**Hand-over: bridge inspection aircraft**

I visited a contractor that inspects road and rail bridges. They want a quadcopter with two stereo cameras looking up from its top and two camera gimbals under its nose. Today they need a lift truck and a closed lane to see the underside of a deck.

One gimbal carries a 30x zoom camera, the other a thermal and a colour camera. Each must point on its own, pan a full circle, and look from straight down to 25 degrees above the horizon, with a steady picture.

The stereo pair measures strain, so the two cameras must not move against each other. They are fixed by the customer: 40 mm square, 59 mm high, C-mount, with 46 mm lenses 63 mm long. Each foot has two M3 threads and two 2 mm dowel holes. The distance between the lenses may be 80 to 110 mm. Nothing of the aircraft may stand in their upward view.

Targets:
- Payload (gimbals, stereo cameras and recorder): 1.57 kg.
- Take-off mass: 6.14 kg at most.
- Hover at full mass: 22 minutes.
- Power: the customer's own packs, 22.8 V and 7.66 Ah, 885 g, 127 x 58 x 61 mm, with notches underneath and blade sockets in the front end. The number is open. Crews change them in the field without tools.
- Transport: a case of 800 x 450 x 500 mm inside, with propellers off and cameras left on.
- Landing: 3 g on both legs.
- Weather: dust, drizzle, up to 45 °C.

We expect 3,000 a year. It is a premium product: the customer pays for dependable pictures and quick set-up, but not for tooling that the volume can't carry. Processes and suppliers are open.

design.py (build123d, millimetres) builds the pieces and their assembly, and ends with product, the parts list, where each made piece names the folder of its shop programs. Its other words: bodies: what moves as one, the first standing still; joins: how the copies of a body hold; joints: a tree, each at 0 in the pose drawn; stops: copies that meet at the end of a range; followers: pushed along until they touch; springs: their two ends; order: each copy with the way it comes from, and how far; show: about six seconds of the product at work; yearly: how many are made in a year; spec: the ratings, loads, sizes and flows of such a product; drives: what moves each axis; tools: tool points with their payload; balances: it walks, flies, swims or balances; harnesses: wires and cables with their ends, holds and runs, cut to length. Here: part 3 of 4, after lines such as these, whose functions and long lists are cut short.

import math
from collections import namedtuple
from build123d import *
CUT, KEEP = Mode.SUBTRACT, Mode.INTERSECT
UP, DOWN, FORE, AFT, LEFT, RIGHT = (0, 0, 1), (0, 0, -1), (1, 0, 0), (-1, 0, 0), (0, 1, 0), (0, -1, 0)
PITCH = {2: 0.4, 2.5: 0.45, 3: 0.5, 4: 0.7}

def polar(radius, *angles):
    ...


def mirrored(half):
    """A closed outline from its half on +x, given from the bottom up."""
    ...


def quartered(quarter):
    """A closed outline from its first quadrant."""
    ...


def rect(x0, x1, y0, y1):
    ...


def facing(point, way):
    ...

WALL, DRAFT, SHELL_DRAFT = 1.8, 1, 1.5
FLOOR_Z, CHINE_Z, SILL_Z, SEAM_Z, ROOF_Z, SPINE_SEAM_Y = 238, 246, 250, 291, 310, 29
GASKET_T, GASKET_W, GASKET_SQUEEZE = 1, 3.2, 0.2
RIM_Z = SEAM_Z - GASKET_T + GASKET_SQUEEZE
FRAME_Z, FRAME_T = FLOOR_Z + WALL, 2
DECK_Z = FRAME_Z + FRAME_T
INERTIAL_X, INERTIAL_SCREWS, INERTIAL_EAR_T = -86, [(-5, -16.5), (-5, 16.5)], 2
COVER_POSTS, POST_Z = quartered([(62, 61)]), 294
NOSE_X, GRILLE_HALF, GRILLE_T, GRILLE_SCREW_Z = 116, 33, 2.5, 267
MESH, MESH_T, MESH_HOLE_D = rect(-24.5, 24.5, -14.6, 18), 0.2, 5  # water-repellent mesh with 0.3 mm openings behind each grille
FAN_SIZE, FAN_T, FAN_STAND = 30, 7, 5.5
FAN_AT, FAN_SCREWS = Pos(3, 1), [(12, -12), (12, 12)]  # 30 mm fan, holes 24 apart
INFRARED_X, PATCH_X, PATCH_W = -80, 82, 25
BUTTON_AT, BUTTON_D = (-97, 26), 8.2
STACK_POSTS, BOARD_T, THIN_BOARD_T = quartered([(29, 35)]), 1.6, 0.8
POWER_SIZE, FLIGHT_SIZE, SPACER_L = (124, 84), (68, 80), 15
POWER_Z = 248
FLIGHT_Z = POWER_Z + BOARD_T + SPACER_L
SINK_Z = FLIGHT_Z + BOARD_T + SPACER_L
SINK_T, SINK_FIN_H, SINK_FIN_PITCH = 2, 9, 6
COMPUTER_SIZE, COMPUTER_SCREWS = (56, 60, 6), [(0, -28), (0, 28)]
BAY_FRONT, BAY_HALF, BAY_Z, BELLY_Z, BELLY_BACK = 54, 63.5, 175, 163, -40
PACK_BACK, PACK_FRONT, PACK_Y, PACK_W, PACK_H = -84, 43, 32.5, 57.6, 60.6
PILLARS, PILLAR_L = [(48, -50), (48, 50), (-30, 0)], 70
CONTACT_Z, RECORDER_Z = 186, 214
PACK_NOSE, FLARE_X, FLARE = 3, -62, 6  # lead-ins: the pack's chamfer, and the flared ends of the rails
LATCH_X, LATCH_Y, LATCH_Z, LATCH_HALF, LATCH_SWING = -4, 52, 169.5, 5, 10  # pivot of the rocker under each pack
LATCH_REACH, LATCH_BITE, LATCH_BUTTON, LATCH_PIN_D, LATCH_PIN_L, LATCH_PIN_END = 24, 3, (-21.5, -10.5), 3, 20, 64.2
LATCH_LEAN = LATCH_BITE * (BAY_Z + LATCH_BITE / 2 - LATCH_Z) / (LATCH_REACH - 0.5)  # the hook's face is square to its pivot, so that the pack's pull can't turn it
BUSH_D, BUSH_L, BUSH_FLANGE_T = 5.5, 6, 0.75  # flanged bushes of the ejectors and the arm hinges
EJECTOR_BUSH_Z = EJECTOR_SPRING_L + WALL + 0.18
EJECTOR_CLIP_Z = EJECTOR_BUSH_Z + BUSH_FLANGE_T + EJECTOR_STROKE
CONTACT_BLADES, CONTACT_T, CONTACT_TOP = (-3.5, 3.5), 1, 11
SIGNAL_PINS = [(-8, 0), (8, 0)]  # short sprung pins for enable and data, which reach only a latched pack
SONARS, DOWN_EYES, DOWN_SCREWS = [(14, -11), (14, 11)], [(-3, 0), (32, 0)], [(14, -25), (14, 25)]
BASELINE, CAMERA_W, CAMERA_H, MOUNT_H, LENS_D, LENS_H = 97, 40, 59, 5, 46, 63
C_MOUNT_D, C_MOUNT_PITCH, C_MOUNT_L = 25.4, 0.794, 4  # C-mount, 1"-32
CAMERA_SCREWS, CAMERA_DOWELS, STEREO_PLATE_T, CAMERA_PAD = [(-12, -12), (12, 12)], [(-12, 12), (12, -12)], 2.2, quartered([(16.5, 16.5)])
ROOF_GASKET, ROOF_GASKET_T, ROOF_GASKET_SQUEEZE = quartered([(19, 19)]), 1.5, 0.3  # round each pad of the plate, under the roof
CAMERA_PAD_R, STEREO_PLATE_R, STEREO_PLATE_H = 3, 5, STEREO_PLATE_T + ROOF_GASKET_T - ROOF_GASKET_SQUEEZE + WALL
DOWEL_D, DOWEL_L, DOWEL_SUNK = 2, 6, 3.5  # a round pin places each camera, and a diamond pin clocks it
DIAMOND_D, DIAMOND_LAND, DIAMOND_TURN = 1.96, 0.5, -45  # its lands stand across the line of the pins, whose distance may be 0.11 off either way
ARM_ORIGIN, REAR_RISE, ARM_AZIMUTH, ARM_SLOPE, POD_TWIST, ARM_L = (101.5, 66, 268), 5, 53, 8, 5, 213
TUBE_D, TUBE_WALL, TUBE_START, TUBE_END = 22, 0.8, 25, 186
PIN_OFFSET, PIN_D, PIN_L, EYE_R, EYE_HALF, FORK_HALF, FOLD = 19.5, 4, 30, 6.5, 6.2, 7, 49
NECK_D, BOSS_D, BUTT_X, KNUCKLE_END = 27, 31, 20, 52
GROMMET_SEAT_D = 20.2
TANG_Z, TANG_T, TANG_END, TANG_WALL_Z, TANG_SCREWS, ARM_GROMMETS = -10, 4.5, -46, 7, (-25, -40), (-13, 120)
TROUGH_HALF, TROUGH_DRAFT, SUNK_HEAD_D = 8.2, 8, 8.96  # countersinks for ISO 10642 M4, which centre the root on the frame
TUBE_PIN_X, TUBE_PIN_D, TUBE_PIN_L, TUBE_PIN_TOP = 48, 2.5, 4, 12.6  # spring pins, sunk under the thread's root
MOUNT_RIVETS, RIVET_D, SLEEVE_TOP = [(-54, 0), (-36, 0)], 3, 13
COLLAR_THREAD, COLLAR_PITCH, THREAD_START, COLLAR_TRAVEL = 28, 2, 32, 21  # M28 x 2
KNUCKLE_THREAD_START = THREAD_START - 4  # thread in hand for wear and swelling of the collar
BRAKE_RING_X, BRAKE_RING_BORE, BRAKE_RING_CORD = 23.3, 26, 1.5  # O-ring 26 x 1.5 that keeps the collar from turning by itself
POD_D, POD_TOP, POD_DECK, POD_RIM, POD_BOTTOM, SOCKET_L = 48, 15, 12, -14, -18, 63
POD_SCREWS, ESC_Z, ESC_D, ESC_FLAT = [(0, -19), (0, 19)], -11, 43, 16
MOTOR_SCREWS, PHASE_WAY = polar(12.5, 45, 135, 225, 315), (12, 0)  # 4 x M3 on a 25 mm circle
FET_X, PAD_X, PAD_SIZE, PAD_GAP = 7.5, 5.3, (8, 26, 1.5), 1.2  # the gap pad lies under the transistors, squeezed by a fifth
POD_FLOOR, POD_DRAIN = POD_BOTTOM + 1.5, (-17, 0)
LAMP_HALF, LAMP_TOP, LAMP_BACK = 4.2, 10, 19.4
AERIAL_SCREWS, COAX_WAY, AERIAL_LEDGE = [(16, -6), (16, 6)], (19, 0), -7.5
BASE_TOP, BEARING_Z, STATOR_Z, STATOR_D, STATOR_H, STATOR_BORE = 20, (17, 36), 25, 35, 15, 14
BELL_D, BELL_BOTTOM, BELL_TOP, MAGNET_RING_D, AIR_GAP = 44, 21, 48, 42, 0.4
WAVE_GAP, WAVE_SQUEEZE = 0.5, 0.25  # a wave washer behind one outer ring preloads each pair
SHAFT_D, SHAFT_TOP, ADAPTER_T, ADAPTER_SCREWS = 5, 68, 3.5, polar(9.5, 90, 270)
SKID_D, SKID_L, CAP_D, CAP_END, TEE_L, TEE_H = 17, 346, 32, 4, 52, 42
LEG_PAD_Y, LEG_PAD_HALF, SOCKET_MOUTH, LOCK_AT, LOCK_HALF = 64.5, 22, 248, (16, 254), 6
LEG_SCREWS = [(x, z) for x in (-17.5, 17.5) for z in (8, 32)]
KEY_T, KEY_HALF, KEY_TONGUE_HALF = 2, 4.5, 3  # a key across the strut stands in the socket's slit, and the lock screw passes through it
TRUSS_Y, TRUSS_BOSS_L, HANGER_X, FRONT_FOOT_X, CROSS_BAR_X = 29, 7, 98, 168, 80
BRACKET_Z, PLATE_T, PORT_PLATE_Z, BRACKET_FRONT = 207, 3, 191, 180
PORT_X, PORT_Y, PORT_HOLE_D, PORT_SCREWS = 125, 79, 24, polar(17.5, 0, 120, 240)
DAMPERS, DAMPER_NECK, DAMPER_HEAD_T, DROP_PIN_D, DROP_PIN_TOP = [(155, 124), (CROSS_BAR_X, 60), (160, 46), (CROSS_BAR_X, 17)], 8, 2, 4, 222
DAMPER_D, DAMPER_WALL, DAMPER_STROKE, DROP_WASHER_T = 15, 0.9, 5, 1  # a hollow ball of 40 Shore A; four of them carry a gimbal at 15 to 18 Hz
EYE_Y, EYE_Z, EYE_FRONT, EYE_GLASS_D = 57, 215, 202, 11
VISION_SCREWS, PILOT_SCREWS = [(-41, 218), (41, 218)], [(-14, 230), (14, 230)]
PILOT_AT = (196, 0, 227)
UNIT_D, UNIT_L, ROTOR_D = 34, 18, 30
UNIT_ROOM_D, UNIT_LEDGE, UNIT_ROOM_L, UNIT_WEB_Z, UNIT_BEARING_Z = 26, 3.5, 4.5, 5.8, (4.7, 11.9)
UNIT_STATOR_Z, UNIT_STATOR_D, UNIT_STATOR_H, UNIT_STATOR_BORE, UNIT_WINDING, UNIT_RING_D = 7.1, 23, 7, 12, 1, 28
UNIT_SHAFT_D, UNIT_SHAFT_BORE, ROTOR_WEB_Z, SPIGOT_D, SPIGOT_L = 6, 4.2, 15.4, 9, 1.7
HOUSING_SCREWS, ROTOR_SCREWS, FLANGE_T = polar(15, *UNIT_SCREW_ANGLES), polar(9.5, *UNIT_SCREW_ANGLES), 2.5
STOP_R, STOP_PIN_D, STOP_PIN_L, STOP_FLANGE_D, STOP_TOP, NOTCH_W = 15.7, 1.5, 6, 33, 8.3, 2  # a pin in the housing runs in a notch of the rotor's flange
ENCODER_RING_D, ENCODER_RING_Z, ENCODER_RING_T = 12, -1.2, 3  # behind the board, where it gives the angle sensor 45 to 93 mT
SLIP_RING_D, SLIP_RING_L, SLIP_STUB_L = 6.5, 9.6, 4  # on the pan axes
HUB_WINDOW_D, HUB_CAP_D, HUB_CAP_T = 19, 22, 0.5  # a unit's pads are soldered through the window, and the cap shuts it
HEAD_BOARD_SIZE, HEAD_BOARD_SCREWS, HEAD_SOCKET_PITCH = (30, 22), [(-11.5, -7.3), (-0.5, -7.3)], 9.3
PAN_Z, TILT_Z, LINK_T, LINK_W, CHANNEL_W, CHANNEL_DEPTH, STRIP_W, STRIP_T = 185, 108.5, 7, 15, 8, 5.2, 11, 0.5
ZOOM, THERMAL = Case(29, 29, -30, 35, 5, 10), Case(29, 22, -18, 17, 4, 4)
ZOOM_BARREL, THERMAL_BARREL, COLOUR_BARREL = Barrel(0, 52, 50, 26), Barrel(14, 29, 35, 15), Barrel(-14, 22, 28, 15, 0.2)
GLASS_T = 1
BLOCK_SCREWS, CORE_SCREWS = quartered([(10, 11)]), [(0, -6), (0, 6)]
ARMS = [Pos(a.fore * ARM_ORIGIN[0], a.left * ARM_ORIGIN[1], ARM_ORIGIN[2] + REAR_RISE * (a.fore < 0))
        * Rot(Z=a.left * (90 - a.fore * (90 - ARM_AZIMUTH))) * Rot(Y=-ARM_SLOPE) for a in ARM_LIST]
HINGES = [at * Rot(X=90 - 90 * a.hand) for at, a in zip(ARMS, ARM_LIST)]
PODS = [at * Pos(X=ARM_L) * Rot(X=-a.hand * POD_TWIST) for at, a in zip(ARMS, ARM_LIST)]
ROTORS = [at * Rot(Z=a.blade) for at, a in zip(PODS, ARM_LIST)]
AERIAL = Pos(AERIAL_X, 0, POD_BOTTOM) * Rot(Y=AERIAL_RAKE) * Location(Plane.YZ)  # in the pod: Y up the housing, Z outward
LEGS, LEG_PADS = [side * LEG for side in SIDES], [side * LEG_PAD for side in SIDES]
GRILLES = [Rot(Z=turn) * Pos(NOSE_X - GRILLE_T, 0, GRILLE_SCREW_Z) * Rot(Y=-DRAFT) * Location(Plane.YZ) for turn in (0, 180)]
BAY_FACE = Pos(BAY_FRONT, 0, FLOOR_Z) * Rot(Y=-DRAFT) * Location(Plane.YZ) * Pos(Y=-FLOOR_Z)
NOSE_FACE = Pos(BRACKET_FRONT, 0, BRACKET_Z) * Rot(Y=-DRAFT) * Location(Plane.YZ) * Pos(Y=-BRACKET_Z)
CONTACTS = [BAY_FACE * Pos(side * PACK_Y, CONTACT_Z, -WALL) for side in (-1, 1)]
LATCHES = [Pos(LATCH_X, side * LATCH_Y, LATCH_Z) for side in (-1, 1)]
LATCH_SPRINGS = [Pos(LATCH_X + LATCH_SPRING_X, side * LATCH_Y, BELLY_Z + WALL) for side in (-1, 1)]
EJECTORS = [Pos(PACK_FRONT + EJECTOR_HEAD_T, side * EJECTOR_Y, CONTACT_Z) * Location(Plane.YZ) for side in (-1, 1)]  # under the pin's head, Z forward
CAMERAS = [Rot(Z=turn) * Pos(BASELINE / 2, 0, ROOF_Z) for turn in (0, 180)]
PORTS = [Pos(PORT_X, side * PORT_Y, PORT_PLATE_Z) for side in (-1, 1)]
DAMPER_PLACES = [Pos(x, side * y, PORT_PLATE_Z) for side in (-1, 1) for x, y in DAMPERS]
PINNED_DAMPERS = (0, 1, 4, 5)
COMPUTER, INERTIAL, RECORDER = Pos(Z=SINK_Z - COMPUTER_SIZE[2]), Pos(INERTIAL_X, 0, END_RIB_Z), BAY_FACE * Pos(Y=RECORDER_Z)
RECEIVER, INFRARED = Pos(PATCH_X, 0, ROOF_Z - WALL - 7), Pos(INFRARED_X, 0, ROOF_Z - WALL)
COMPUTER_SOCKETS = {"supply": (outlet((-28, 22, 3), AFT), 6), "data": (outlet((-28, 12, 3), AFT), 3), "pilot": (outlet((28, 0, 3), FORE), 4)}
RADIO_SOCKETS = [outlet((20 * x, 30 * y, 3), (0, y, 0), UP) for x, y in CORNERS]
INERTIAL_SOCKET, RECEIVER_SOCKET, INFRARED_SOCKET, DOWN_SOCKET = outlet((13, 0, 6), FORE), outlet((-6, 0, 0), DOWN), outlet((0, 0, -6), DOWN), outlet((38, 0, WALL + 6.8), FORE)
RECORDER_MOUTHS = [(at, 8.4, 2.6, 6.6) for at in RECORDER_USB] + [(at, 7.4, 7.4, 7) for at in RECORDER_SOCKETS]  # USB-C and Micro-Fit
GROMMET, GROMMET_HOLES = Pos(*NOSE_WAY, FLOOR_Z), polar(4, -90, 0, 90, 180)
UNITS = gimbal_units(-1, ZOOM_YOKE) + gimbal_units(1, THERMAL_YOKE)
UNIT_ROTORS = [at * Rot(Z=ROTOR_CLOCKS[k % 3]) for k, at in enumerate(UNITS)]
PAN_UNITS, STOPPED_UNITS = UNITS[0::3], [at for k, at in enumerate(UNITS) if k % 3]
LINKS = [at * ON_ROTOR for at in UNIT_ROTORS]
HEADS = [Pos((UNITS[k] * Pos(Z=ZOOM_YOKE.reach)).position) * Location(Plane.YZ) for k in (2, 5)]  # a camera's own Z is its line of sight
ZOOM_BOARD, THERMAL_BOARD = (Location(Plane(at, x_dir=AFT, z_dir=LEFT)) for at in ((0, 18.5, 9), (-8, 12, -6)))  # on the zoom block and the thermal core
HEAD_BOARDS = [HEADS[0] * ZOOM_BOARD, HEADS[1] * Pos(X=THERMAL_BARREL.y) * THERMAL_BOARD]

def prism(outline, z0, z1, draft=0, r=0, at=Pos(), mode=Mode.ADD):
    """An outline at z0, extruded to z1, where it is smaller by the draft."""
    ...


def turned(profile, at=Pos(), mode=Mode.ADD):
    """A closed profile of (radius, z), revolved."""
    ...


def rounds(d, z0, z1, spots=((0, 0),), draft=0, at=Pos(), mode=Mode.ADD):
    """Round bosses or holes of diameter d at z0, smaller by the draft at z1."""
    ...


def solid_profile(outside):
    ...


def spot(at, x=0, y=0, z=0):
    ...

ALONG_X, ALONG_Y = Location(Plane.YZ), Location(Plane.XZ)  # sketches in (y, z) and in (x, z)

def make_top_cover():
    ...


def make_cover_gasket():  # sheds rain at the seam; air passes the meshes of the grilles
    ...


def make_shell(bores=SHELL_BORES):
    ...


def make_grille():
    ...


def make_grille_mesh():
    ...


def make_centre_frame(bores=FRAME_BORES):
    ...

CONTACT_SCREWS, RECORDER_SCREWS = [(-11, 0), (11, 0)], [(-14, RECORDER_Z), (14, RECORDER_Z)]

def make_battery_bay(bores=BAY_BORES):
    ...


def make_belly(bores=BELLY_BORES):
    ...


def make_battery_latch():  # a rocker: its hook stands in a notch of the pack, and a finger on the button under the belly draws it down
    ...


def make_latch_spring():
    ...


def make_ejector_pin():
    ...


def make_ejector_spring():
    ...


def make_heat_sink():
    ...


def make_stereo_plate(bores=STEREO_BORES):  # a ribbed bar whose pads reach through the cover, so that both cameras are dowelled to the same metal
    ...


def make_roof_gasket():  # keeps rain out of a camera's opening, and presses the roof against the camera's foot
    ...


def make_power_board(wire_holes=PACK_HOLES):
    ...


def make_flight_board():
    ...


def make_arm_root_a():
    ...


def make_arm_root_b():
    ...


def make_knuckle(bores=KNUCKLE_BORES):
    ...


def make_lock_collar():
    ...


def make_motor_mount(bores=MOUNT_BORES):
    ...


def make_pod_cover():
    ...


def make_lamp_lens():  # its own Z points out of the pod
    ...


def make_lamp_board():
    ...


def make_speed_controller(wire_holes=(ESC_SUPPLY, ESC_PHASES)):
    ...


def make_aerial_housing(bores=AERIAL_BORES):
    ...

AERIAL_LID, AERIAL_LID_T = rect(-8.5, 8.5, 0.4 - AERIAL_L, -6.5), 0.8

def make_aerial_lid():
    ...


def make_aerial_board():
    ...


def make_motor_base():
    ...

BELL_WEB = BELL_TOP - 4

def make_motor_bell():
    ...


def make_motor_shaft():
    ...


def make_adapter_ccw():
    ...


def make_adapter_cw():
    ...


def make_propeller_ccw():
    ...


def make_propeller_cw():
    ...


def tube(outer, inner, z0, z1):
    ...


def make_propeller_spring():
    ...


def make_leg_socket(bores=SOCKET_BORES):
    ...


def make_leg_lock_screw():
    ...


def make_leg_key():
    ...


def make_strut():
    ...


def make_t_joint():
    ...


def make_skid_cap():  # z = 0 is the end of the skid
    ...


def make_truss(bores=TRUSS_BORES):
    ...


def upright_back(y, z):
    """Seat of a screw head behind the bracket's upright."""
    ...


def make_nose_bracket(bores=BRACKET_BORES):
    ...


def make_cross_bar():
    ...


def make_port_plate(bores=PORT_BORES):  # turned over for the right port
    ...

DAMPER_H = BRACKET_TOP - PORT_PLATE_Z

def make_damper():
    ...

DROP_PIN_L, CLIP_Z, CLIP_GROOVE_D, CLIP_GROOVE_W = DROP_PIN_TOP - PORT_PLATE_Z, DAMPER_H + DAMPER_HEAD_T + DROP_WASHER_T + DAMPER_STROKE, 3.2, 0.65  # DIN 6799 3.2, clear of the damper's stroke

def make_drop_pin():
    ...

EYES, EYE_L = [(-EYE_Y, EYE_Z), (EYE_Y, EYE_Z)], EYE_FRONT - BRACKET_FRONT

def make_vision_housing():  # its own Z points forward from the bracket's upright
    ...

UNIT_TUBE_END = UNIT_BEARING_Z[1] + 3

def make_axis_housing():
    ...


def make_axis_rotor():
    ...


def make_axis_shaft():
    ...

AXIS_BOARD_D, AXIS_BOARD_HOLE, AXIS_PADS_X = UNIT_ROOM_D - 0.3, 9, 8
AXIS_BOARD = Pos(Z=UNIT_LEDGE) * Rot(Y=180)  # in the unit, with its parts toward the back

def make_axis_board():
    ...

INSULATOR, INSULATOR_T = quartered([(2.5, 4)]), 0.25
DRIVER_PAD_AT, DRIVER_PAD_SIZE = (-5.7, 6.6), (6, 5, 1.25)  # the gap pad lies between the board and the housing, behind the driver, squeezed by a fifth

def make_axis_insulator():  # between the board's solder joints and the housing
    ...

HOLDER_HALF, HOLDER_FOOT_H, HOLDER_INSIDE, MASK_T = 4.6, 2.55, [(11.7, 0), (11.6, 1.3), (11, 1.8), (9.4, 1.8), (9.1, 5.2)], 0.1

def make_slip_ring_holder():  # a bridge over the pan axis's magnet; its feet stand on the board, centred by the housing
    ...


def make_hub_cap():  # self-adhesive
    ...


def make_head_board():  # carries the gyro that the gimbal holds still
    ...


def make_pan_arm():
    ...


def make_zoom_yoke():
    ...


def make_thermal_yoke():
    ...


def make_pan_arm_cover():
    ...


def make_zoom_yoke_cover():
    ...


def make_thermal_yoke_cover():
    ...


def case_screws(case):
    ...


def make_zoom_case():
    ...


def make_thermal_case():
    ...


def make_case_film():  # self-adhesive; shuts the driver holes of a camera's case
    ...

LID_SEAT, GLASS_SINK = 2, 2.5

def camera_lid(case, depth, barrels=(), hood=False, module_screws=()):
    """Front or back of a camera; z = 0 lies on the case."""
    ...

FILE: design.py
def make_zoom_front():
    return camera_lid(ZOOM, ZOOM.lid, [ZOOM_BARREL])

def make_zoom_back():
    return camera_lid(ZOOM, ZOOM.tail, module_screws=BLOCK_SCREWS)


def make_thermal_front():
    return camera_lid(THERMAL, THERMAL.lid, [THERMAL_BARREL, COLOUR_BARREL], hood=True)


def make_thermal_back():
    return camera_lid(THERMAL, THERMAL.tail, module_screws=[(THERMAL_BARREL.y + x, y) for x, y in CORE_SCREWS])


LIDS = [head * end for head, case in zip(HEADS, (ZOOM, THERMAL)) for end in (Pos(Z=case.front), Pos(Z=case.back) * Rot(X=180))]


# ---------------------------------------------------------------- Bought parts

HEAD_SIZES = {("ISO4762", 2): (3.8, 2), ("ISO4762", 3): (5.5, 3), ("ISO7380", 3): (5.7, 1.65), ("TAPPING", 2.2): (4.2, 1.8)}


def make_screw(standard, d, length):
    head, high = HEAD_SIZES[standard, d]
    tip = [(0.2, -length), (d / 2, 0.8 * d - length)] if standard == "TAPPING" else [(0.38 * d, -length), (d / 2, 0.12 * d - length)]
    crown = [(head / 2, 0.9 * high), (0.45 * head, high)] if standard == "ISO4762" else [(head / 2, 0.25 * high), (0.42 * head, 0.65 * high), (0.27 * head, high)]
    with BuildPart() as screw:
        turned(solid_profile([*tip, (d / 2, 0), (head / 2, 0), *crown]))
        prism(polar(0.4 * d, *range(0, 360, 60)), high, 0.45 * high, mode=CUT)
    return screw.part


def make_nut(d, flats, high):
    with BuildPart() as nut:
        prism(polar(flats / math.sqrt(3), *range(0, 360, 60)), 0, high)
        rounds(d, 0, high, mode=CUT)
    return nut.part


def make_spacer(length, stud):
    with BuildPart() as spacer:
        prism(polar(2.9, *range(0, 360, 60)), 0, length)
        rounds(3, 0, -stud)
        rounds(3, length, length - 9, mode=CUT)
    return spacer.part


def make_clip():
    with BuildPart() as clip:
        turned(rect(CLIP_GROOVE_D / 2, 3.5, 0, 0.6))
        prism(rect(0, 4, -1.35, 1.35), 0, 0.6, mode=CUT)
    return clip.part


def make_turned(profile):
    with BuildPart() as part:
        turned(profile)
    return part.part


def make_outer_ring(inner, outer, width):
    """Outer ring of a ball bearing, with its balls and sunk shields."""
    land, r = outer / 2 - 0.75, inner / 2 + 0.03
    return make_turned([(r, 0.3), (land, 0.3), (land, 0), (outer / 2, 0), (outer / 2, width), (land, width), (land, width - 0.3), (r, width - 0.3)])


def make_stator(d, bore, high, overhang):
    """Twelve wound teeth."""
    hub, shoe, half = bore / 2 + 0.06 * d, 0.46 * d, 0.06 * d
    with BuildPart() as stator:
        with BuildSketch():
            Circle(d / 2)
            Circle(shoe, mode=CUT)
            with PolarLocations(shoe, 12, 15):
                Rectangle(5, 0.04 * d, mode=CUT)
            Circle(hub)
            Circle(bore / 2, mode=CUT)
        extrude(amount=high)
        with Locations((0, 0, high / 2)), PolarLocations((hub + shoe) / 2 - 0.15, 12):
            Box(shoe - hub + 0.5, 2 * half, high + 2 * overhang)
    return stator.part


def make_magnet_ring(d, bore, high):
    """Fourteen curved magnets in a steel ring."""
    with BuildPart() as ring:
        with BuildSketch():
            Circle(d / 2)
            Circle(bore / 2, mode=CUT)
            with PolarLocations(bore / 2, 14):
                Rectangle(0.6 * (d - bore), 1.2, mode=CUT)
        extrude(amount=high)
    return ring.part


def gh_socket(at, pins=4):  # JST GH
    return at, 1.25 * pins + 1.5, 4.4, 3


def sockets(*mouths):
    for at, width, high, deep in mouths:
        prism(quartered([(width / 2, high / 2)]), 0, -deep, at=at, mode=CUT)


def make_block(length, width, high, r=1.5, holes=(), mouths=()):
    """A closed module standing on z = 0; holes are (d, z0, z1, spots)."""
    with BuildPart() as block:
        prism(quartered([(length / 2, width / 2)]), 0, high, r=r)
        for hole in holes:
            rounds(*hole, mode=CUT)
        sockets(*mouths)
    return block.part


def make_grommet():
    with BuildPart() as grommet:
        turned(solid_profile([(10, -1.5), (10, 0), (8, 0), (8, WALL), (10, WALL), (10, WALL + 1.5)]))
        rounds(2.5, -2, WALL + 2, GROMMET_HOLES, mode=CUT)
    return grommet.part


def make_arm_tube(hand):
    """Its holes give the pod its twist."""
    with BuildPart() as arm:
        turned(rect(TUBE_D / 2 - TUBE_WALL, TUBE_D / 2, TUBE_START, TUBE_END), ALONG_X)
        rounds(TUBE_PIN_D + 0.05, -TUBE_D, TUBE_D, [(TUBE_PIN_X, 0)], mode=CUT)
        rounds(RIVET_D + 0.1, 0, TUBE_D, MOUNT_RIVETS, at=Pos(X=ARM_L) * Rot(X=-hand * POD_TWIST), mode=CUT)
    return arm.part


def make_rivet():  # as set
    r, grip = RIVET_D / 2 + 0.05, SLEEVE_TOP - TUBE_D / 2 + TUBE_WALL + 0.2
    return make_turned(solid_profile([(1.3, -grip - 1.6), (2.1, -grip - 0.8), (2.1, -grip), (r, -grip), (r, 0), (3, 0), (3, 0.3), (1.4, 0.9)]))


def make_sunk_screw(d, length):
    with BuildPart() as screw:
        turned(solid_profile([(0.4 * d, -length), (d / 2, 0.1 * d - length), (d / 2, (d - SUNK_HEAD_D) / 2), (SUNK_HEAD_D / 2, 0)]))
        prism(polar(0.36 * d, *range(0, 360, 60)), 0, -1.5, mode=CUT)
    return screw.part


def make_dowel(d, length):
    return make_turned(solid_profile([(0.4 * d, 0), (d / 2, 0.1 * d), (d / 2, length - 0.1 * d), (0.4 * d, length)]))


def make_diamond_pin():  # a round shank, and a head that is relieved to two lands
    shank, head = DOWEL_D / 2, DIAMOND_D / 2
    land = math.sqrt(head ** 2 - (DIAMOND_LAND / 2) ** 2)
    with BuildPart() as pin:
        turned(solid_profile([(head, DOWEL_SUNK), (head, DOWEL_L - 0.6), (head - 0.3, DOWEL_L)]))
        prism(quartered([(0.7, 0.1), (DIAMOND_LAND / 2, land), (DIAMOND_LAND / 2, DOWEL_D)]), DOWEL_SUNK, DOWEL_L, mode=KEEP)
        turned(solid_profile([(shank - 0.2, 0), (shank, 0.2), (shank, DOWEL_SUNK)]))
    return pin.part


def make_o_ring(bore, cord):
    with BuildPart() as ring:
        Torus((bore + cord) / 2, cord / 2)
    return ring.part


def make_wave_washer(d):
    return tube(d - 0.2, d - 1.5, 0, WAVE_GAP + WAVE_SQUEEZE)


def make_arm_grommet():
    with BuildPart() as grommet:
        rounds(GROMMET_SEAT_D + 0.7, 2.5, -2.5, draft=1.5 * DRAFT)
        rounds(5.8, 2.5, -2.5, mode=CUT)
    return grommet.part


CLAMP_H = 4.6
WIRE_CLAMP = Pos(-UNIT_D / 2 - 5, 0, CLAMP_H / 2 - CHANNEL_DEPTH) * ALONG_X  # in the channel, behind the next unit
TWIST_CLAMP = Pos(4.4, 0, CLAMP_H / 2 + HUB_CAP_T - LINK_T) * ALONG_X  # on the hub cap: keeps the twist off the solder joints
PLUG_FLOOR = 8.8


def make_slip_ring_case():
    return make_turned([(0, -SLIP_RING_L), (SLIP_RING_D / 2, -SLIP_RING_L), (SLIP_RING_D / 2, -0.5), (1.53, -0.5), (1.53, -6), (0, -6)])


def make_slip_ring_rotor():
    return make_turned(solid_profile([(1.5, -5.9), (1.5, 0), (UNIT_SHAFT_BORE / 2 - 0.03, 0), (UNIT_SHAFT_BORE / 2 - 0.03, SLIP_STUB_L)]))


def make_wire_clamp():
    with BuildPart() as clamp:
        prism(mirrored([(CHANNEL_W / 2 - 0.4, -CLAMP_H / 2), (CHANNEL_W / 2, CLAMP_H / 2)]), -1.5, 1.5)
        rounds(2.2, -1.5, 1.5, mode=CUT)
    return clamp.part


def make_battery():
    half, hook = PACK_W / 2, LATCH_X + LATCH_REACH
    with BuildPart() as pack:
        prism(rect(-half, half, 0, PACK_H), PACK_BACK, PACK_FRONT, r=3.2, at=ALONG_X)
        chamfer(pack.faces().sort_by(Axis.X)[0].edges(), 2)
        chamfer(pack.faces().sort_by(Axis.X)[-1].edges(), PACK_NOSE)
        for y in (PACK_Y - LATCH_Y, LATCH_Y - PACK_Y):
            prism([(hook - 11, 0), (hook + 0.05, 0), (hook - LATCH_LEAN, LATCH_BITE + 0.3), (hook - 11, LATCH_BITE + 0.3)], y - LATCH_HALF - 1, y + LATCH_HALF + 1, at=ALONG_Y, mode=CUT)
        for y in CONTACT_BLADES:
            prism(rect(y - CONTACT_T / 2, y + CONTACT_T / 2, CONTACT_Z - BAY_Z - 4.5, CONTACT_Z - BAY_Z + 4.5), PACK_FRONT, PACK_FRONT - 8, at=ALONG_X, mode=CUT)
        for y in (-half, half):
            for x in (-76, -71, -66):
                prism(rect(x - 1, x + 1, y - 0.8, y + 0.8), 10, PACK_H - 12, mode=CUT)
    return pack.part


CONTACT_OUTLINE = [(-3.5, -17), (3.5, -17), (3.5, -7), (CONTACT_TOP, -7), (CONTACT_TOP, -2.4), (-3.5, -2.4)]


def make_contact_blade():
    with BuildPart() as blade:
        prism(CONTACT_OUTLINE, -CONTACT_T / 2, CONTACT_T / 2, at=ALONG_X)
    return blade.part


def make_battery_contact():
    with BuildPart() as contact:
        prism(quartered([(14, 7)]), 0, -9.5, r=1.5)
        rounds(1.8, -9.5, -10.05, SIGNAL_PINS)
        for x in CONTACT_BLADES:
            prism(CONTACT_OUTLINE, x - CONTACT_T / 2, x + CONTACT_T / 2, at=ALONG_X, mode=CUT)
        rounds(2, 0, -6, CONTACT_SCREWS, mode=CUT)
    return contact.part


def make_down_sensors():
    with BuildPart() as module:
        prism(rect(-9, 38, -28.5, 28.5), WALL + 5, WALL + 6.6, r=3)
        rounds(16, WALL + 5, 0, SONARS)
        rounds(8, WALL + 5, 0, DOWN_EYES)
        rounds(13, 0, 1, SONARS, mode=CUT)
        prism(quartered([(4.5, 2.8)]), 0, -5, at=DOWN_SOCKET)
        sockets(gh_socket(DOWN_SOCKET))
        rounds(2.4, WALL + 5, WALL + 6.6, DOWN_SCREWS, mode=CUT)
    return module.part


def make_fan():
    with BuildPart() as fan:
        prism(quartered([(FAN_SIZE / 2, FAN_SIZE / 2)]), 0, FAN_T, r=2.5)
        turned(rect(7, 14, 0, FAN_T), mode=CUT)
        with Locations((0, 0, FAN_T / 2)), PolarLocations(10.5, 7):
            Box(8, 0.6, 5, rotation=(40, 0, 0))
        rounds(2.6, 0, FAN_T, FAN_SCREWS, mode=CUT)
    return fan.part


def make_inertial_module():
    with BuildPart() as module:
        prism(quartered([(13, 13)]), 0, 16, r=3)
        for x, y in INERTIAL_SCREWS:
            prism(quartered([(3, 4)]), 0, INERTIAL_EAR_T, r=1.5, at=Pos(x, y - math.copysign(1.5, y)))
        rounds(2.1, 0, INERTIAL_EAR_T, INERTIAL_SCREWS, mode=CUT)
        sockets(gh_socket(INERTIAL_SOCKET))
    return module.part


def make_infrared_sensor():
    with BuildPart() as sensor:
        prism(quartered([(7, 15)]), 0, -6, r=2)
        prism(quartered([(3.9, 10.9)]), 0, WALL, r=2)
        sockets(gh_socket(INFRARED_SOCKET))
    return sensor.part


def make_stereo_camera():
    half = CAMERA_W / 2
    with BuildPart() as camera:
        prism(quartered([(half, half)]), 0, CAMERA_H, r=1.5)
        chamfer(camera.faces().sort_by(Axis.Z)[-1].edges(), 1)
        prism(CAMERA_JACKET, 7, CAMERA_H - 5, mode=CUT)
        rounds(34, CAMERA_H, CAMERA_H + MOUNT_H)
        rounds(C_MOUNT_D, CAMERA_H + MOUNT_H, CAMERA_H - 1, mode=CUT)
        rounds(3, 0, 7, CAMERA_SCREWS, mode=CUT)
        rounds(2.02, 0, 3, CAMERA_DOWELS, mode=CUT)
        rounds(3, -half, 3 - half, [(-14, 53), (14, 53), (-9, 50), (9, 50), (0, 18), (-7, 18), (7, 18)], at=ALONG_X, mode=CUT)
    return camera.part


CAMERA_JACKET = [(-15, -20.1), (20.1, -20.1), (20.1, 20.1), (-15, 20.1), (-15, 19.2), (19.2, 19.2), (19.2, -19.2), (-15, -19.2)]


def make_camera_jacket():
    with BuildPart() as jacket:
        prism(CAMERA_JACKET, 7, CAMERA_H - 5)
        for side in (-1, 1):
            rounds(3.4, side * 20, side * 20.7, [(13, 11), (13, CAMERA_H - 9)], 20, at=ALONG_Y)
    return jacket.part


def make_stereo_lens():
    r = LENS_D / 2
    with BuildPart() as lens:
        turned([(0, -C_MOUNT_L), (C_MOUNT_D / 2, -C_MOUNT_L), (C_MOUNT_D / 2, 0), (r - 3, 0), (r - 1, 2), (r - 1, 8), (r - 0.3, 9), (r - 0.3, 54), (r - 1.2, 55),
                (r - 1.2, 57), (r - 0.5, 57.5), (r - 0.5, LENS_H), (r - 2, LENS_H), (r - 2.5, LENS_H - 2), (15, LENS_H - 3), (15, LENS_H - 4), (0, LENS_H - 4)])
        # Fluted iris and focus rings, each with its locking screw
        flutes = [point for k in range(36) for point in polar(r + 0.8, 10 * k, 10 * k + 5) + polar(r + 0.2, 10 * k + 7.5)]
        prism(flutes, 12, 24)
        prism(flutes, 44, 52)
        for turn, z in ((95, 20), (45, 37)):
            turned(solid_profile([(1.2, r - 1), (1.2, r + 1.5), (2.6, r + 1.5), (2.6, r + 6.5)]), Rot(Z=turn) * Pos(Z=z) * ALONG_X)
    return lens.part


def make_front_element():
    with BuildPart() as glass:
        with BuildSketch(Plane.XZ):
            with BuildLine():
                Polyline((0, 3.5), (0, 0), (15, 0), (15, 1))
                RadiusArc((15, 1), (0, 3.5), -46)
            make_face()
        revolve(axis=Axis.Z)
    return glass.part


def make_forward_sensors():
    with BuildPart() as module:
        prism(rect(-EYE_Y, EYE_Y, EYE_Z - 5, EYE_Z), 6, 10)
        rounds(13.4, 0.1, EYE_L - 2.8, EYES)
    return module.part


PILOT = NOSE_FACE * Pos(0, PILOT_AT[2], PILOT_AT[0] - BRACKET_FRONT)


def make_pilot_base():
    back = BRACKET_FRONT - PILOT_AT[0]
    with BuildPart() as base:
        prism(quartered([(22, 9.5)]), back, back + 6, r=2)
        prism(rect(14, 21.5, -6, 6), back + 6, 0)
        rounds(17, 14, 22, at=ALONG_X)
        rounds(4.06, 14, 20, at=ALONG_X, mode=CUT)
        rounds(2, back, back + 5, [(y, z - PILOT_AT[2]) for y, z in PILOT_SCREWS], mode=CUT)
    return base.part


def make_pilot_head():
    with BuildPart() as head:
        turned(solid_profile([(8, -17), (9, -16), (9, 13.9), (2, 13.9), (2, 19.9)]), ALONG_X)
        turned([(0, 0), (5.5, 0), (5.5, 12.5), (4, 12.5), (4, 11.3), (0, 11.3)])
    return head.part


def make_port_socket():
    top = BRACKET_Z + 1 - PORT_PLATE_Z
    with BuildPart() as socket:
        turned([(9.05, 0), (PORT_HOLE_D / 2 - 0.15, 0), (PORT_HOLE_D / 2 - 0.15, PLATE_T), (20.5, PLATE_T), (20.5, PLATE_T + 2), (14.5, PLATE_T + 2), (14.5, top - 1), (13.5, top), (0, top), (0, 10), (9.05, 10), (9.05, 7), (8.5, 7), (9.05, 5)])
        prism([point for k in range(6) for point in polar(15.2, 60 * k - 13, 60 * k, 60 * k + 13) + polar(17, 60 * k + 17, 60 * k + 30, 60 * k + 43)], 10.5, top - 3)
        rounds(2.3, PLATE_T, PLATE_T + 2, PORT_SCREWS, mode=CUT)
    return socket.part


def make_port_plug():
    base = PAN_Z - PORT_PLATE_Z
    with BuildPart() as plug:
        turned([(11, base), (UNIT_D / 2, base), (UNIT_D / 2, base + FLANGE_T), (12.5, base + FLANGE_T), (12.5, 0), (9, 0), (9, 4.8), (8.4, 6), (8.4, 7), (9, 7), (9, 9), (8, 10), (0, 10), (0, PLUG_FLOOR), (7.6, PLUG_FLOOR), (7.6, 0.5), (9, -1), (11, -1)])
        rounds(2.2, base, base + FLANGE_T, HOUSING_SCREWS, mode=CUT)
    return plug.part


def module_seat(case):
    return case.back - case.tail + WALL


def board_bosses(at):
    rounds(4.5, 0, -4, HEAD_BOARD_SCREWS, at=at)
    rounds(2, 0, -4.5, HEAD_BOARD_SCREWS, at=at, mode=CUT)


def make_zoom_block():
    with BuildPart() as block:
        prism(rect(-15, 18, -18, 18), module_seat(ZOOM), -18, r=3)
        turned(solid_profile([(12, -18), (12, 13), (15.5, 18), (15.5, ZOOM_BARREL.front - GLASS_SINK - 1.2)]))
        prism(rect(-6, 14, -24, 17), -18, 26, r=3)
        board_bosses(ZOOM_BOARD)
        rounds(2, module_seat(ZOOM), module_seat(ZOOM) + 4.5, BLOCK_SCREWS, mode=CUT)
    return block.part


def make_thermal_core():
    with BuildPart() as core:
        prism(rect(-10.5, 10.5, -10.5, 10.5), module_seat(THERMAL), 4, r=2)
        turned(solid_profile([(8, 4), (10, 12), (10, THERMAL_BARREL.front - GLASS_SINK - 1.2)]))
        board_bosses(THERMAL_BOARD)
        rounds(2, module_seat(THERMAL), module_seat(THERMAL) + 4.5, CORE_SCREWS, mode=CUT)
    return core.part


if __name__ == "__main__":
    m2x5, m2x6, m3x8 = make_screw("ISO4762", 2, 5), make_screw("ISO4762", 2, 6), make_screw("ISO4762", 3, 8)
    button = {length: make_screw("ISO7380", 3, length) for length in (6, 8, 10, 16)}
    tapping = {length: make_screw("TAPPING", 2.2, length) for length in (6.5, 9.5, 13, 16)}
    bush = make_turned([(2.02, BUSH_FLANGE_T - BUSH_L), (BUSH_D / 2, BUSH_FLANGE_T - BUSH_L), (BUSH_D / 2, 0), (4.75, 0), (4.75, BUSH_FLANGE_T), (2.02, BUSH_FLANGE_T)])
    sides = (-1, 1)
    lid_cases = (ZOOM, ZOOM, THERMAL, THERMAL)

    def at_each(places, piece, *within):
        """A copy of the piece at each place, or at each of several spots within each place."""
        return [piece.moved(place * inner) for place in places for inner in within or [Pos()]]

    def level(spots, z, head=UP):
        return [facing((x, y, z), head) for x, y in spots]

    assembly = Compound(children=[
        make_centre_frame(),  # Centre frame-1
        make_shell(),  # Shell-1
        make_top_cover(),  # Top cover-1
        Pos(Z=RIM_Z - GASKET_SQUEEZE / 2) * make_cover_gasket(),  # Cover gasket-1
        *at_each(level(COVER_POSTS, POST_Z + WALL), button[8]),  # Cover screw
        *at_each(GRILLES, make_grille()),  # Grille
        *at_each(GRILLES, make_grille_mesh(), Pos(Z=-MESH_T)),  # Grille mesh
        *at_each(GRILLES[1:], button[8], *level([(-TRUSS_Y, 0), (TRUSS_Y, 0)], GRILLE_T)),  # Tail screw
        GRILLES[0] * FAN_AT * Pos(Z=-FAN_STAND - FAN_T) * make_fan(),  # Fan-1
        *at_each([GRILLES[0] * FAN_AT], tapping[13], *level(FAN_SCREWS, -FAN_STAND - FAN_T, DOWN)),  # Fan screw
        GROMMET * make_grommet(),  # Grommet-1
        Pos(*BUTTON_AT, FLOOR_Z) * make_turned(solid_profile([(3, -2), (3, -1.2), (5.5, -1.2), (5.5, 0), (4, 0), (4, 14)])),  # Power button-1
        Pos(*BUTTON_AT, FRAME_Z) * make_nut(8, 10, 2),  # Button nut-1
        make_battery_bay(),  # Battery bay-1
        make_belly(),  # Belly-1
        *at_each(LATCHES, make_battery_latch(), ALONG_Y),  # Battery latch
        *at_each(LATCH_SPRINGS, make_latch_spring()),  # Latch spring
        *at_each([facing((LATCH_X, side * LATCH_PIN_END, LATCH_Z), (0, -side, 0)) for side in sides], make_dowel(LATCH_PIN_D, LATCH_PIN_L)),  # Latch pin
        *at_each(EJECTORS, make_ejector_pin()),  # Ejector pin
        *at_each(EJECTORS, make_ejector_spring()),  # Ejector spring
        *at_each(EJECTORS, bush, Pos(Z=EJECTOR_BUSH_Z)),  # Ejector bush
        *at_each(EJECTORS, make_clip(), Pos(Z=EJECTOR_CLIP_Z) * Rot(Z=90)),  # Ejector clip
        *at_each(level(PILLARS, FLOOR_Z - WALL, DOWN), make_spacer(PILLAR_L, 9)),  # Pillar
        *at_each(level(PILLARS, BELLY_Z, DOWN), button[10]),  # Belly screw
        *at_each([Pos(0, side * PACK_Y, BAY_Z) for side in sides], make_battery()),  # Battery
        *at_each(CONTACTS, make_battery_contact()),  # Battery contact
        *at_each(CONTACTS, make_contact_blade(), *[Pos(X=x) for x in CONTACT_BLADES]),  # Contact blade
        *at_each(CONTACTS, m2x6, *level(CONTACT_SCREWS, WALL)),  # Contact screw
        RECORDER * make_block(56, 36, 16, 3, [(3, 0, 6, [(y, 0) for y, z in RECORDER_SCREWS])], RECORDER_MOUTHS),  # Recorder-1
        *at_each([BAY_FACE], button[6], *level(RECORDER_SCREWS, -WALL, DOWN)),  # Recorder screw
        Pos(Z=BELLY_Z) * make_down_sensors(),  # Downward sensors-1
        *at_each(level(DOWN_SCREWS, BELLY_Z + WALL + 6.6), tapping[6.5]),  # Sensor screw
        Pos(Z=POWER_Z) * make_power_board(),  # Power board-1
        Pos(Z=FLIGHT_Z) * make_flight_board(),  # Flight board-1
        *at_each(level(STACK_POSTS, POWER_Z + BOARD_T) + level(STACK_POSTS, FLIGHT_Z + BOARD_T), make_spacer(SPACER_L, 7)),  # Board spacer
        Pos(Z=SINK_Z) * make_heat_sink(),  # Heat sink-1
        *at_each(level(STACK_POSTS, SINK_Z + SINK_T), button[8]),  # Sink screw
        COMPUTER * make_block(*COMPUTER_SIZE, 1.5, [(2, 6, 1, COMPUTER_SCREWS)], [gh_socket(*s) for s in COMPUTER_SOCKETS.values()] + [(at, 3.2, 3.2, 0.8) for at in RADIO_SOCKETS]),  # Vision computer-1
        *at_each(level(COMPUTER_SCREWS, SINK_Z + SINK_T), m2x6),  # Computer screw
        INERTIAL * make_inertial_module(),  # Inertial module-1
        *at_each([INERTIAL], m2x6, *level(INERTIAL_SCREWS, INERTIAL_EAR_T)),  # Inertial screw
        RECEIVER * make_block(PATCH_W, PATCH_W, 7, mouths=[gh_socket(RECEIVER_SOCKET)]),  # Satellite receiver-1
        INFRARED * make_infrared_sensor(),  # Infrared sensor-1
        Pos(Z=ROOF_Z - STEREO_PLATE_H) * make_stereo_plate(),  # Stereo plate-1
        *at_each(CAMERAS, make_roof_gasket(), Pos(Z=ROOF_GASKET_SQUEEZE / 2 - WALL - ROOF_GASKET_T)),  # Roof gasket
        *at_each(CAMERAS, make_stereo_camera()),  # Stereo camera
        *at_each(CAMERAS, make_camera_jacket()),  # Camera jacket
        *at_each(CAMERAS, make_stereo_lens(), Pos(Z=CAMERA_H + MOUNT_H)),  # Stereo lens
        *at_each(CAMERAS, make_front_element(), Pos(Z=CAMERA_H + MOUNT_H + LENS_H - 4)),  # Front element
        *at_each(CAMERAS, button[10], *level(CAMERA_SCREWS, -STEREO_PLATE_H, DOWN)),  # Camera screw
        *at_each(CAMERAS, make_dowel(DOWEL_D, DOWEL_L), Pos(*CAMERA_DOWELS[0], -DOWEL_SUNK)),  # Camera dowel
        *at_each(CAMERAS, make_diamond_pin(), Pos(*CAMERA_DOWELS[1], -DOWEL_SUNK) * Rot(Z=DIAMOND_TURN)),  # Camera diamond pin

        *at_each(ARMS[0::2], make_arm_root_a()),  # Arm root A
        *at_each(ARMS[1::2], make_arm_root_b()),  # Arm root B
        *at_each(ARMS, make_arm_grommet(), *[Pos(X=x) * ALONG_X for x in ARM_GROMMETS]),  # Arm grommet
        *at_each(ARMS, make_sunk_screw(4, 12), *[Pos(x, 0, TANG_Z + TANG_T) for x in TANG_SCREWS]),  # Root screw
        *at_each(HINGES, make_dowel(PIN_D, PIN_L), Pos(0, PIN_OFFSET, -PIN_L / 2)),  # Hinge pin
        *at_each(HINGES, make_knuckle()),  # Knuckle
        *at_each(HINGES, bush, facing((0, PIN_OFFSET, EYE_HALF), UP), facing((0, PIN_OFFSET, -EYE_HALF), DOWN)),  # Hinge bush
        *at_each(ARMS, make_lock_collar(), ALONG_X),  # Lock collar
        *at_each(ARMS, make_o_ring(BRAKE_RING_BORE, BRAKE_RING_CORD), Pos(X=BRAKE_RING_X) * ALONG_X),  # Collar brake ring
        *at_each(ARMS[0::2], make_arm_tube(1)),  # Arm tube A
        *at_each(ARMS[1::2], make_arm_tube(-1)),  # Arm tube B
        *at_each(ARMS, tube(TUBE_PIN_D + 0.04, TUBE_PIN_D - 1, TUBE_PIN_TOP - TUBE_PIN_L, TUBE_PIN_TOP), facing((TUBE_PIN_X, 0, 0), UP), facing((TUBE_PIN_X, 0, 0), DOWN)),  # Tube pin
        *at_each(PODS, make_rivet(), *level(MOUNT_RIVETS, SLEEVE_TOP)),  # Mount rivet
        *at_each(PODS, make_motor_mount()),  # Motor mount
        *at_each(PODS, make_pod_cover()),  # Pod cover
        *at_each(PODS, tapping[16], *level(POD_SCREWS, POD_BOTTOM, DOWN)),  # Pod screw
        *at_each(PODS, make_speed_controller(), Pos(Z=ESC_Z)),  # Speed controller
        *at_each(PODS, make_block(*PAD_SIZE), Pos(PAD_X, 0, ESC_Z - (PAD_GAP + PAD_SIZE[2]) / 2)),  # Thermal pad
        *at_each(PODS, tube(6, 0, 0, MESH_T), Pos(*POD_DRAIN, POD_FLOOR)),  # Drain mesh
        *at_each(PODS, tube(9.4, 6.6, POD_DECK, POD_TOP), Pos(*PHASE_WAY)),  # Phase grommet
        *at_each(PODS, make_lamp_lens(), ALONG_X),  # Lamp lens
        *at_each(PODS, make_lamp_board(), ALONG_X * Pos(0, 1, LAMP_BACK - THIN_BOARD_T)),  # Lamp board
        *at_each(PODS, make_aerial_housing(), AERIAL),  # Aerial housing
        *at_each(PODS, make_aerial_board(), AERIAL * Pos(0, -39, -WALL) * Rot(Y=180)),  # Aerial board
        *at_each(PODS, make_aerial_lid(), AERIAL * Pos(Z=AERIAL_LEDGE - AERIAL_LID_T)),  # Aerial lid
        *at_each(PODS, tapping[6.5], *level(AERIAL_SCREWS, POD_FLOOR)),  # Aerial screw
        *at_each(PODS, tube(2.7, 1.15, -2, 1.5), Pos(*COAX_WAY, POD_BOTTOM)),  # Aerial grommet
        *at_each(PODS, make_motor_base()),  # Motor base
        *at_each(PODS, button[8], *level(MOTOR_SCREWS, POD_DECK, DOWN)),  # Motor screw
        *at_each(PODS, make_stator(STATOR_D, STATOR_BORE, STATOR_H, 2.5), Pos(Z=STATOR_Z)),  # Motor stator
        *at_each(PODS, make_outer_ring(6.9, 11, 5), *[Pos(Z=z) for z in BEARING_Z]),  # Motor bearing outer
        *at_each(PODS, tube(6.9, SHAFT_D, 0, 5), *[Pos(Z=z) for z in BEARING_Z]),  # Motor bearing inner
        *at_each(ROTORS, make_motor_bell()),  # Motor bell
        *at_each(ROTORS, make_magnet_ring(MAGNET_RING_D, STATOR_D + 2 * AIR_GAP, STATOR_H), Pos(Z=STATOR_Z)),  # Motor magnets

        *at_each(ROTORS, make_motor_shaft()),  # Motor shaft
        *at_each(ROTORS, tube(7, SHAFT_D + 0.1, BEARING_Z[1] + 5, BELL_WEB)),  # Shaft spacer
        *at_each(ROTORS, tube(7, SHAFT_D + 0.1, BEARING_Z[0] + 5, BEARING_Z[1])),  # Motor bearing spacer
        *at_each(PODS, make_wave_washer(11), Pos(Z=BEARING_Z[1] - WAVE_GAP)),  # Motor wave washer
        *at_each(ROTORS, tube(7, 3.2, 0, 0.5), Pos(Z=BEARING_Z[0] - 0.5)),  # Shaft washer
        *at_each(ROTORS, button[6], facing((0, 0, BEARING_Z[0] - 0.5), DOWN)),  # Shaft screw
        *at_each(ROTORS[1::2], make_adapter_ccw()),  # Adapter CCW
        *at_each(ROTORS[0::2], make_adapter_cw()),  # Adapter CW
        *at_each(ROTORS, button[8], *level(ADAPTER_SCREWS, BELL_TOP + ADAPTER_T)),  # Adapter screw
        *at_each(ROTORS, make_propeller_spring(), Pos(Z=BELL_TOP + ADAPTER_T)),  # Propeller spring
        *at_each(ROTORS[1::2], make_propeller_ccw()),  # Propeller CCW
        *at_each(ROTORS[0::2], make_propeller_cw()),  # Propeller CW

        *at_each(LEG_PADS, make_leg_socket()),  # Leg socket
        *at_each(LEG_PADS, button[10], *level(LEG_SCREWS, PLATE_T)),  # Socket screw
        *at_each(LEGS, make_leg_lock_screw(), facing((LOCK_HALF + 0.05, *LOCK_AT), FORE)),  # Leg lock screw
        *at_each(LEGS, make_strut()),  # Strut
        *at_each(LEGS, make_leg_key(), Pos(-KEY_T / 2, 0, LOCK_AT[1]) * ALONG_X),  # Leg key
        *at_each(LEGS, make_t_joint()),  # T joint
        *at_each(LEGS, tube(SKID_D, SKID_D - 2 * TUBE_WALL, -SKID_L / 2, SKID_L / 2), ALONG_X),  # Skid
        *at_each(LEGS, make_skid_cap(), facing((SKID_L / 2, 0, 0), FORE), facing((-SKID_L / 2, 0, 0), AFT)),  # Skid cap

        *at_each([Pos(Y=side * TRUSS_Y) for side in sides], make_truss()),  # Truss
        *at_each([facing((NOSE_X + TRUSS_BOSS_L, side * TRUSS_Y, GRILLE_SCREW_Z), FORE) for side in sides], button[16]),  # Nose screw
        *at_each([Pos(HANGER_X, side * TRUSS_Y, DECK_Z) for side in sides], button[10]),  # Hanger screw
        make_nose_bracket(),  # Nose bracket-1
        Pos(CROSS_BAR_X, 0, BRACKET_Z) * make_cross_bar(),  # Cross bar-1
        *at_each(level([(x, side * TRUSS_Y) for x in (FRONT_FOOT_X, CROSS_BAR_X) for side in sides], BRACKET_Z, DOWN), m3x8),  # Bracket screw
        NOSE_FACE * make_vision_housing(),  # Vision housing-1
        NOSE_FACE * make_forward_sensors(),  # Forward sensors-1
        *at_each([NOSE_FACE], tube(EYE_GLASS_D, 0, 0, GLASS_T), *level(EYES, EYE_L - 1.3)),  # Eye glass
        *at_each([upright_back(*p) * Rot(X=180) for p in VISION_SCREWS], tapping[9.5]),  # Vision screw
        PILOT * make_pilot_base(),  # Pilot camera base-1
        PILOT * make_pilot_head(),  # Pilot camera head-1
        PILOT * tube(8, 0, 11.3, 12.3),  # Pilot camera glass-1
        *at_each([upright_back(*p) * Rot(X=180) for p in PILOT_SCREWS], m2x6),  # Pilot screw
        *at_each(DAMPER_PLACES, make_damper()),  # Damper
        *at_each([DAMPER_PLACES[k] for k in PINNED_DAMPERS], make_drop_pin()),  # Drop pin
        *at_each([DAMPER_PLACES[k] for k in PINNED_DAMPERS], tube(12, 4.3, 0, DROP_WASHER_T), Pos(Z=DAMPER_H + DAMPER_HEAD_T)),  # Drop pin washer
        *at_each([DAMPER_PLACES[k] for k in PINNED_DAMPERS], make_clip(), Pos(Z=CLIP_Z)),  # Drop pin clip
        *at_each([PORTS[0] * Pos(Z=PLATE_T) * Rot(X=180), PORTS[1]], make_port_plate()),  # Port plate
        *at_each(PORTS, make_port_socket()),  # Port socket
        *at_each(PORTS, m2x5, *level(PORT_SCREWS, PLATE_T + 2)),  # Port screw
        *at_each(PORTS, make_port_plug()),  # Port plug

        *at_each(UNITS, make_axis_housing()),  # Axis housing
        *at_each(UNITS, m2x6, *level(HOUSING_SCREWS, -FLANGE_T, DOWN)),  # Housing screw
        *at_each(UNITS, make_stator(UNIT_STATOR_D, UNIT_STATOR_BORE, UNIT_STATOR_H, UNIT_WINDING), Pos(Z=UNIT_STATOR_Z)),  # Axis stator
        *at_each(UNITS, make_axis_board(), AXIS_BOARD),  # Axis board
        *at_each(UNITS, make_axis_insulator(), *[Pos(side * AXIS_PADS_X, 0, UNIT_ROOM_L - INSULATOR_T) for side in sides]),  # Axis insulator
        *at_each(UNITS, make_block(*DRIVER_PAD_SIZE), Pos(*DRIVER_PAD_AT, (UNIT_LEDGE + UNIT_ROOM_L - DRIVER_PAD_SIZE[2]) / 2)),  # Axis thermal pad
        *at_each(UNITS, make_outer_ring(7.2, 10, 3), *[Pos(Z=z) for z in UNIT_BEARING_Z]),  # Axis bearing outer
        *at_each(UNITS, tube(7.2, UNIT_SHAFT_D, 0, 3), *[Pos(Z=z) for z in UNIT_BEARING_Z]),  # Axis bearing inner
        *at_each(UNITS, make_axis_shaft()),  # Axis shaft
        *at_each(UNITS, tube(7.6, UNIT_SHAFT_D + 0.1, UNIT_TUBE_END, ROTOR_WEB_Z)),  # Axis shim
        *at_each(UNITS, tube(7.2, UNIT_SHAFT_D + 0.1, UNIT_BEARING_Z[0] + 3, UNIT_BEARING_Z[1])),  # Axis bearing spacer
        *at_each(UNITS, make_wave_washer(10), Pos(Z=UNIT_BEARING_Z[1] - WAVE_GAP)),  # Axis wave washer
        *at_each(UNITS, tube(ENCODER_RING_D, UNIT_SHAFT_D, 0, ENCODER_RING_T), Pos(Z=ENCODER_RING_Z)),  # Encoder magnet
        *at_each(STOPPED_UNITS, tube(STOP_PIN_D + 0.015, STOP_PIN_D - 0.6, STOP_TOP - STOP_PIN_L, STOP_TOP), Pos(X=-STOP_R)),  # Stop pin
        *at_each(STOPPED_UNITS, make_hub_cap(), Pos(Z=-LINK_T)),  # Hub cap
        *at_each(PAN_UNITS, make_slip_ring_case(), Pos(Z=ENCODER_RING_Z)),  # Slip ring case
        *at_each(PAN_UNITS, make_slip_ring_rotor(), Pos(Z=ENCODER_RING_Z)),  # Slip ring rotor
        *at_each(PAN_UNITS, make_slip_ring_holder(), AXIS_BOARD * Pos(Z=THIN_BOARD_T + MASK_T)),  # Slip ring holder
        *at_each(UNIT_ROTORS, make_axis_rotor()),  # Axis rotor
        *at_each(UNIT_ROTORS, make_magnet_ring(UNIT_RING_D, UNIT_STATOR_D + 2 * AIR_GAP, UNIT_STATOR_H), Pos(Z=UNIT_STATOR_Z)),  # Axis magnets
        *at_each(UNIT_ROTORS, m2x5, *level(ROTOR_SCREWS, UNIT_L + FLANGE_T)),  # Rotor screw
        *at_each(LINKS[0::3], make_pan_arm()),  # Pan arm
        *at_each([at * clamp for clamp in (WIRE_CLAMP, TWIST_CLAMP) for at in STOPPED_UNITS], make_wire_clamp()),  # Wire clamp
        *at_each(LINKS[0::3], make_pan_arm_cover()),  # Pan arm cover
        LINKS[1] * make_zoom_yoke(),  # Zoom yoke-1
        LINKS[1] * make_zoom_yoke_cover(),  # Zoom yoke cover-1
        LINKS[4] * make_thermal_yoke(),  # Thermal yoke-1
        LINKS[4] * make_thermal_yoke_cover(),  # Thermal yoke cover-1
        HEADS[0] * make_zoom_case(),  # Zoom case-1
        LIDS[0] * make_zoom_front(),  # Zoom front-1
        LIDS[1] * make_zoom_back(),  # Zoom back-1
        HEADS[0] * make_zoom_block(),  # Zoom block-1
        HEADS[0] * Pos(Z=ZOOM_BARREL.front - GLASS_SINK) * tube(ZOOM_BARREL.glass, 0, 0, GLASS_T),  # Zoom glass-1
        HEADS[1] * make_thermal_case(),  # Thermal case-1
        *at_each(HEADS, make_case_film(), Pos(X=ZOOM.half_w) * ALONG_X),  # Case film
        LIDS[2] * make_thermal_front(),  # Thermal front-1
        LIDS[3] * make_thermal_back(),  # Thermal back-1
        HEADS[1] * Pos(X=THERMAL_BARREL.y) * make_thermal_core(),  # Thermal core-1
        HEADS[1] * Pos(X=COLOUR_BARREL.y) * tube(17, 0, THERMAL.front, COLOUR_BARREL.front - GLASS_SINK - 1.2),  # Colour module-1
        *at_each(HEADS[1:], tube(THERMAL_BARREL.glass, 0, 0, GLASS_T), *[Pos(b.y, 0, b.front - GLASS_SINK) for b in (THERMAL_BARREL, COLOUR_BARREL)]),  # Thermal glass
        *at_each([at * Pos(x, y, LID_SEAT) for at, case in zip(LIDS, lid_cases) for x, y in case_screws(case)], m2x6),  # Lid screw
        *at_each([LIDS[1]], m2x5, *level(BLOCK_SCREWS, ZOOM.tail)),  # Zoom module screw
        *at_each([LIDS[3] * Pos(X=THERMAL_BARREL.y)], m2x5, *level(CORE_SCREWS, THERMAL.tail)),  # Thermal module screw
        *at_each(HEAD_BOARDS, make_head_board()),  # Head board
        *at_each(HEAD_BOARDS, m2x5, *level(HEAD_BOARD_SCREWS, BOARD_T)),  # Head board screw
    ])


# ---------------------------------------------------------------- The product

def copies(name, count, lot=0):
    """Names of count copies; lot 0 is the first arm, leg or unit."""
    return [f"{name}-{lot * count + k + 1}" for k in range(count)]


def numbered(number, *names):
    return [f"{name}-{number}" for name in names]


def thread(d, start, end, male=False, pitch=None):
    return {"male": male, "d": d, "pitch": pitch or PITCH[d], "from": list(start), "to": list(end)}


def tapped(d, spots, z0, z1):
    return [thread(d, (x, y, z0), (x, y, z1)) for x, y in spots]


def board_threads(at):
    return [thread(2, spot(at, x, y), spot(at, x, y, -4.5)) for x, y in HEAD_BOARD_SCREWS]


def bought(name, grams, finish="black plastic", **more):
    return {"bought": name, "grams": grams, "finish": finish, **more}


def spacer_threads(length, stud):
    return [thread(3, (0, 0, 0), (0, 0, -stud), male=True), thread(3, (0, 0, length), (0, 0, length - 9))]


def put(names, source=None, travel=30, **more):
    step = {"put": [names] if isinstance(names, str) else names, **more}
    return {**step, "from": list(source), "travel": travel} if source else step


def group(name, *steps):
    return {"group": name, "steps": list(steps)}


BLACK, PAINTED, CARBON, COATED_GLASS = "#252527 plastic", "#1f1f21 paint", "#3a3a3c plastic", "#c4cf22 plastic"
MADE = [
    ("PC-ABS", BLACK, ["Top cover", "Shell", "Grille", "Belly", "Vision housing", "Aerial housing", "Zoom front", "Zoom back", "Thermal front", "Thermal back", "Slip ring holder"]),
    ("PA6-GF30", BLACK, ["Battery bay", "Lock collar", "Motor mount", "Adapter CCW", "Adapter CW", "Propeller CCW", "Propeller CW", "T joint"]),
    ("aluminium A380", PAINTED, ["Centre frame", "Stereo plate", "Arm root A", "Arm root B", "Knuckle", "Pod cover", "Leg socket", "Truss", "Nose bracket", "Pan arm", "Zoom yoke", "Thermal yoke"]),
    ("aluminium 6061-T6", "black anodised", ["Motor base", "Motor bell", "Axis housing", "Axis rotor", "Drop pin", "Ejector pin"]),
    ("aluminium 6063-T6", "black anodised", ["Heat sink", "Zoom case", "Thermal case"]),
    ("aluminium 5052-H32", "black anodised", ["Cross bar", "Port plate", "Pan arm cover", "Zoom yoke cover", "Thermal yoke cover"]),
    ("stainless steel 420", "stainless steel", ["Motor shaft"]),
    ("stainless steel 303", "stainless steel", ["Axis shaft", "Leg lock screw"]),
    ("stainless steel 304", "stainless steel", ["Propeller spring", "Latch spring", "Ejector spring", "Leg key"]),
    ("FR4", "green plastic", ["Power board", "Flight board", "Speed controller", "Lamp board", "Aerial board", "Axis board", "Head board"]),
    ("silicone", "black rubber", ["Cover gasket", "Roof gasket", "Damper"]),
    ("rubber EPDM", "black rubber", ["Skid cap"]),
    ("acetal (POM)", BLACK, ["Battery latch"]),
    ("fabric", BLACK, ["Grille mesh"]),
    ("PC", BLACK, ["Aerial lid", "Axis insulator", "Hub cap", "Case film"]),
    ("PC", "#ff5a14 plastic", ["Lamp lens"])]
pieces = {name: {"folder": name.lower().replace(" ", "_"), "material": material, "finish": finish} for material, finish, names in MADE for name in names}
pieces["Knuckle"]["threads"] = [thread(COLLAR_THREAD, (KNUCKLE_THREAD_START, 0, 0), (KNUCKLE_END, 0, 0), True, COLLAR_PITCH)]
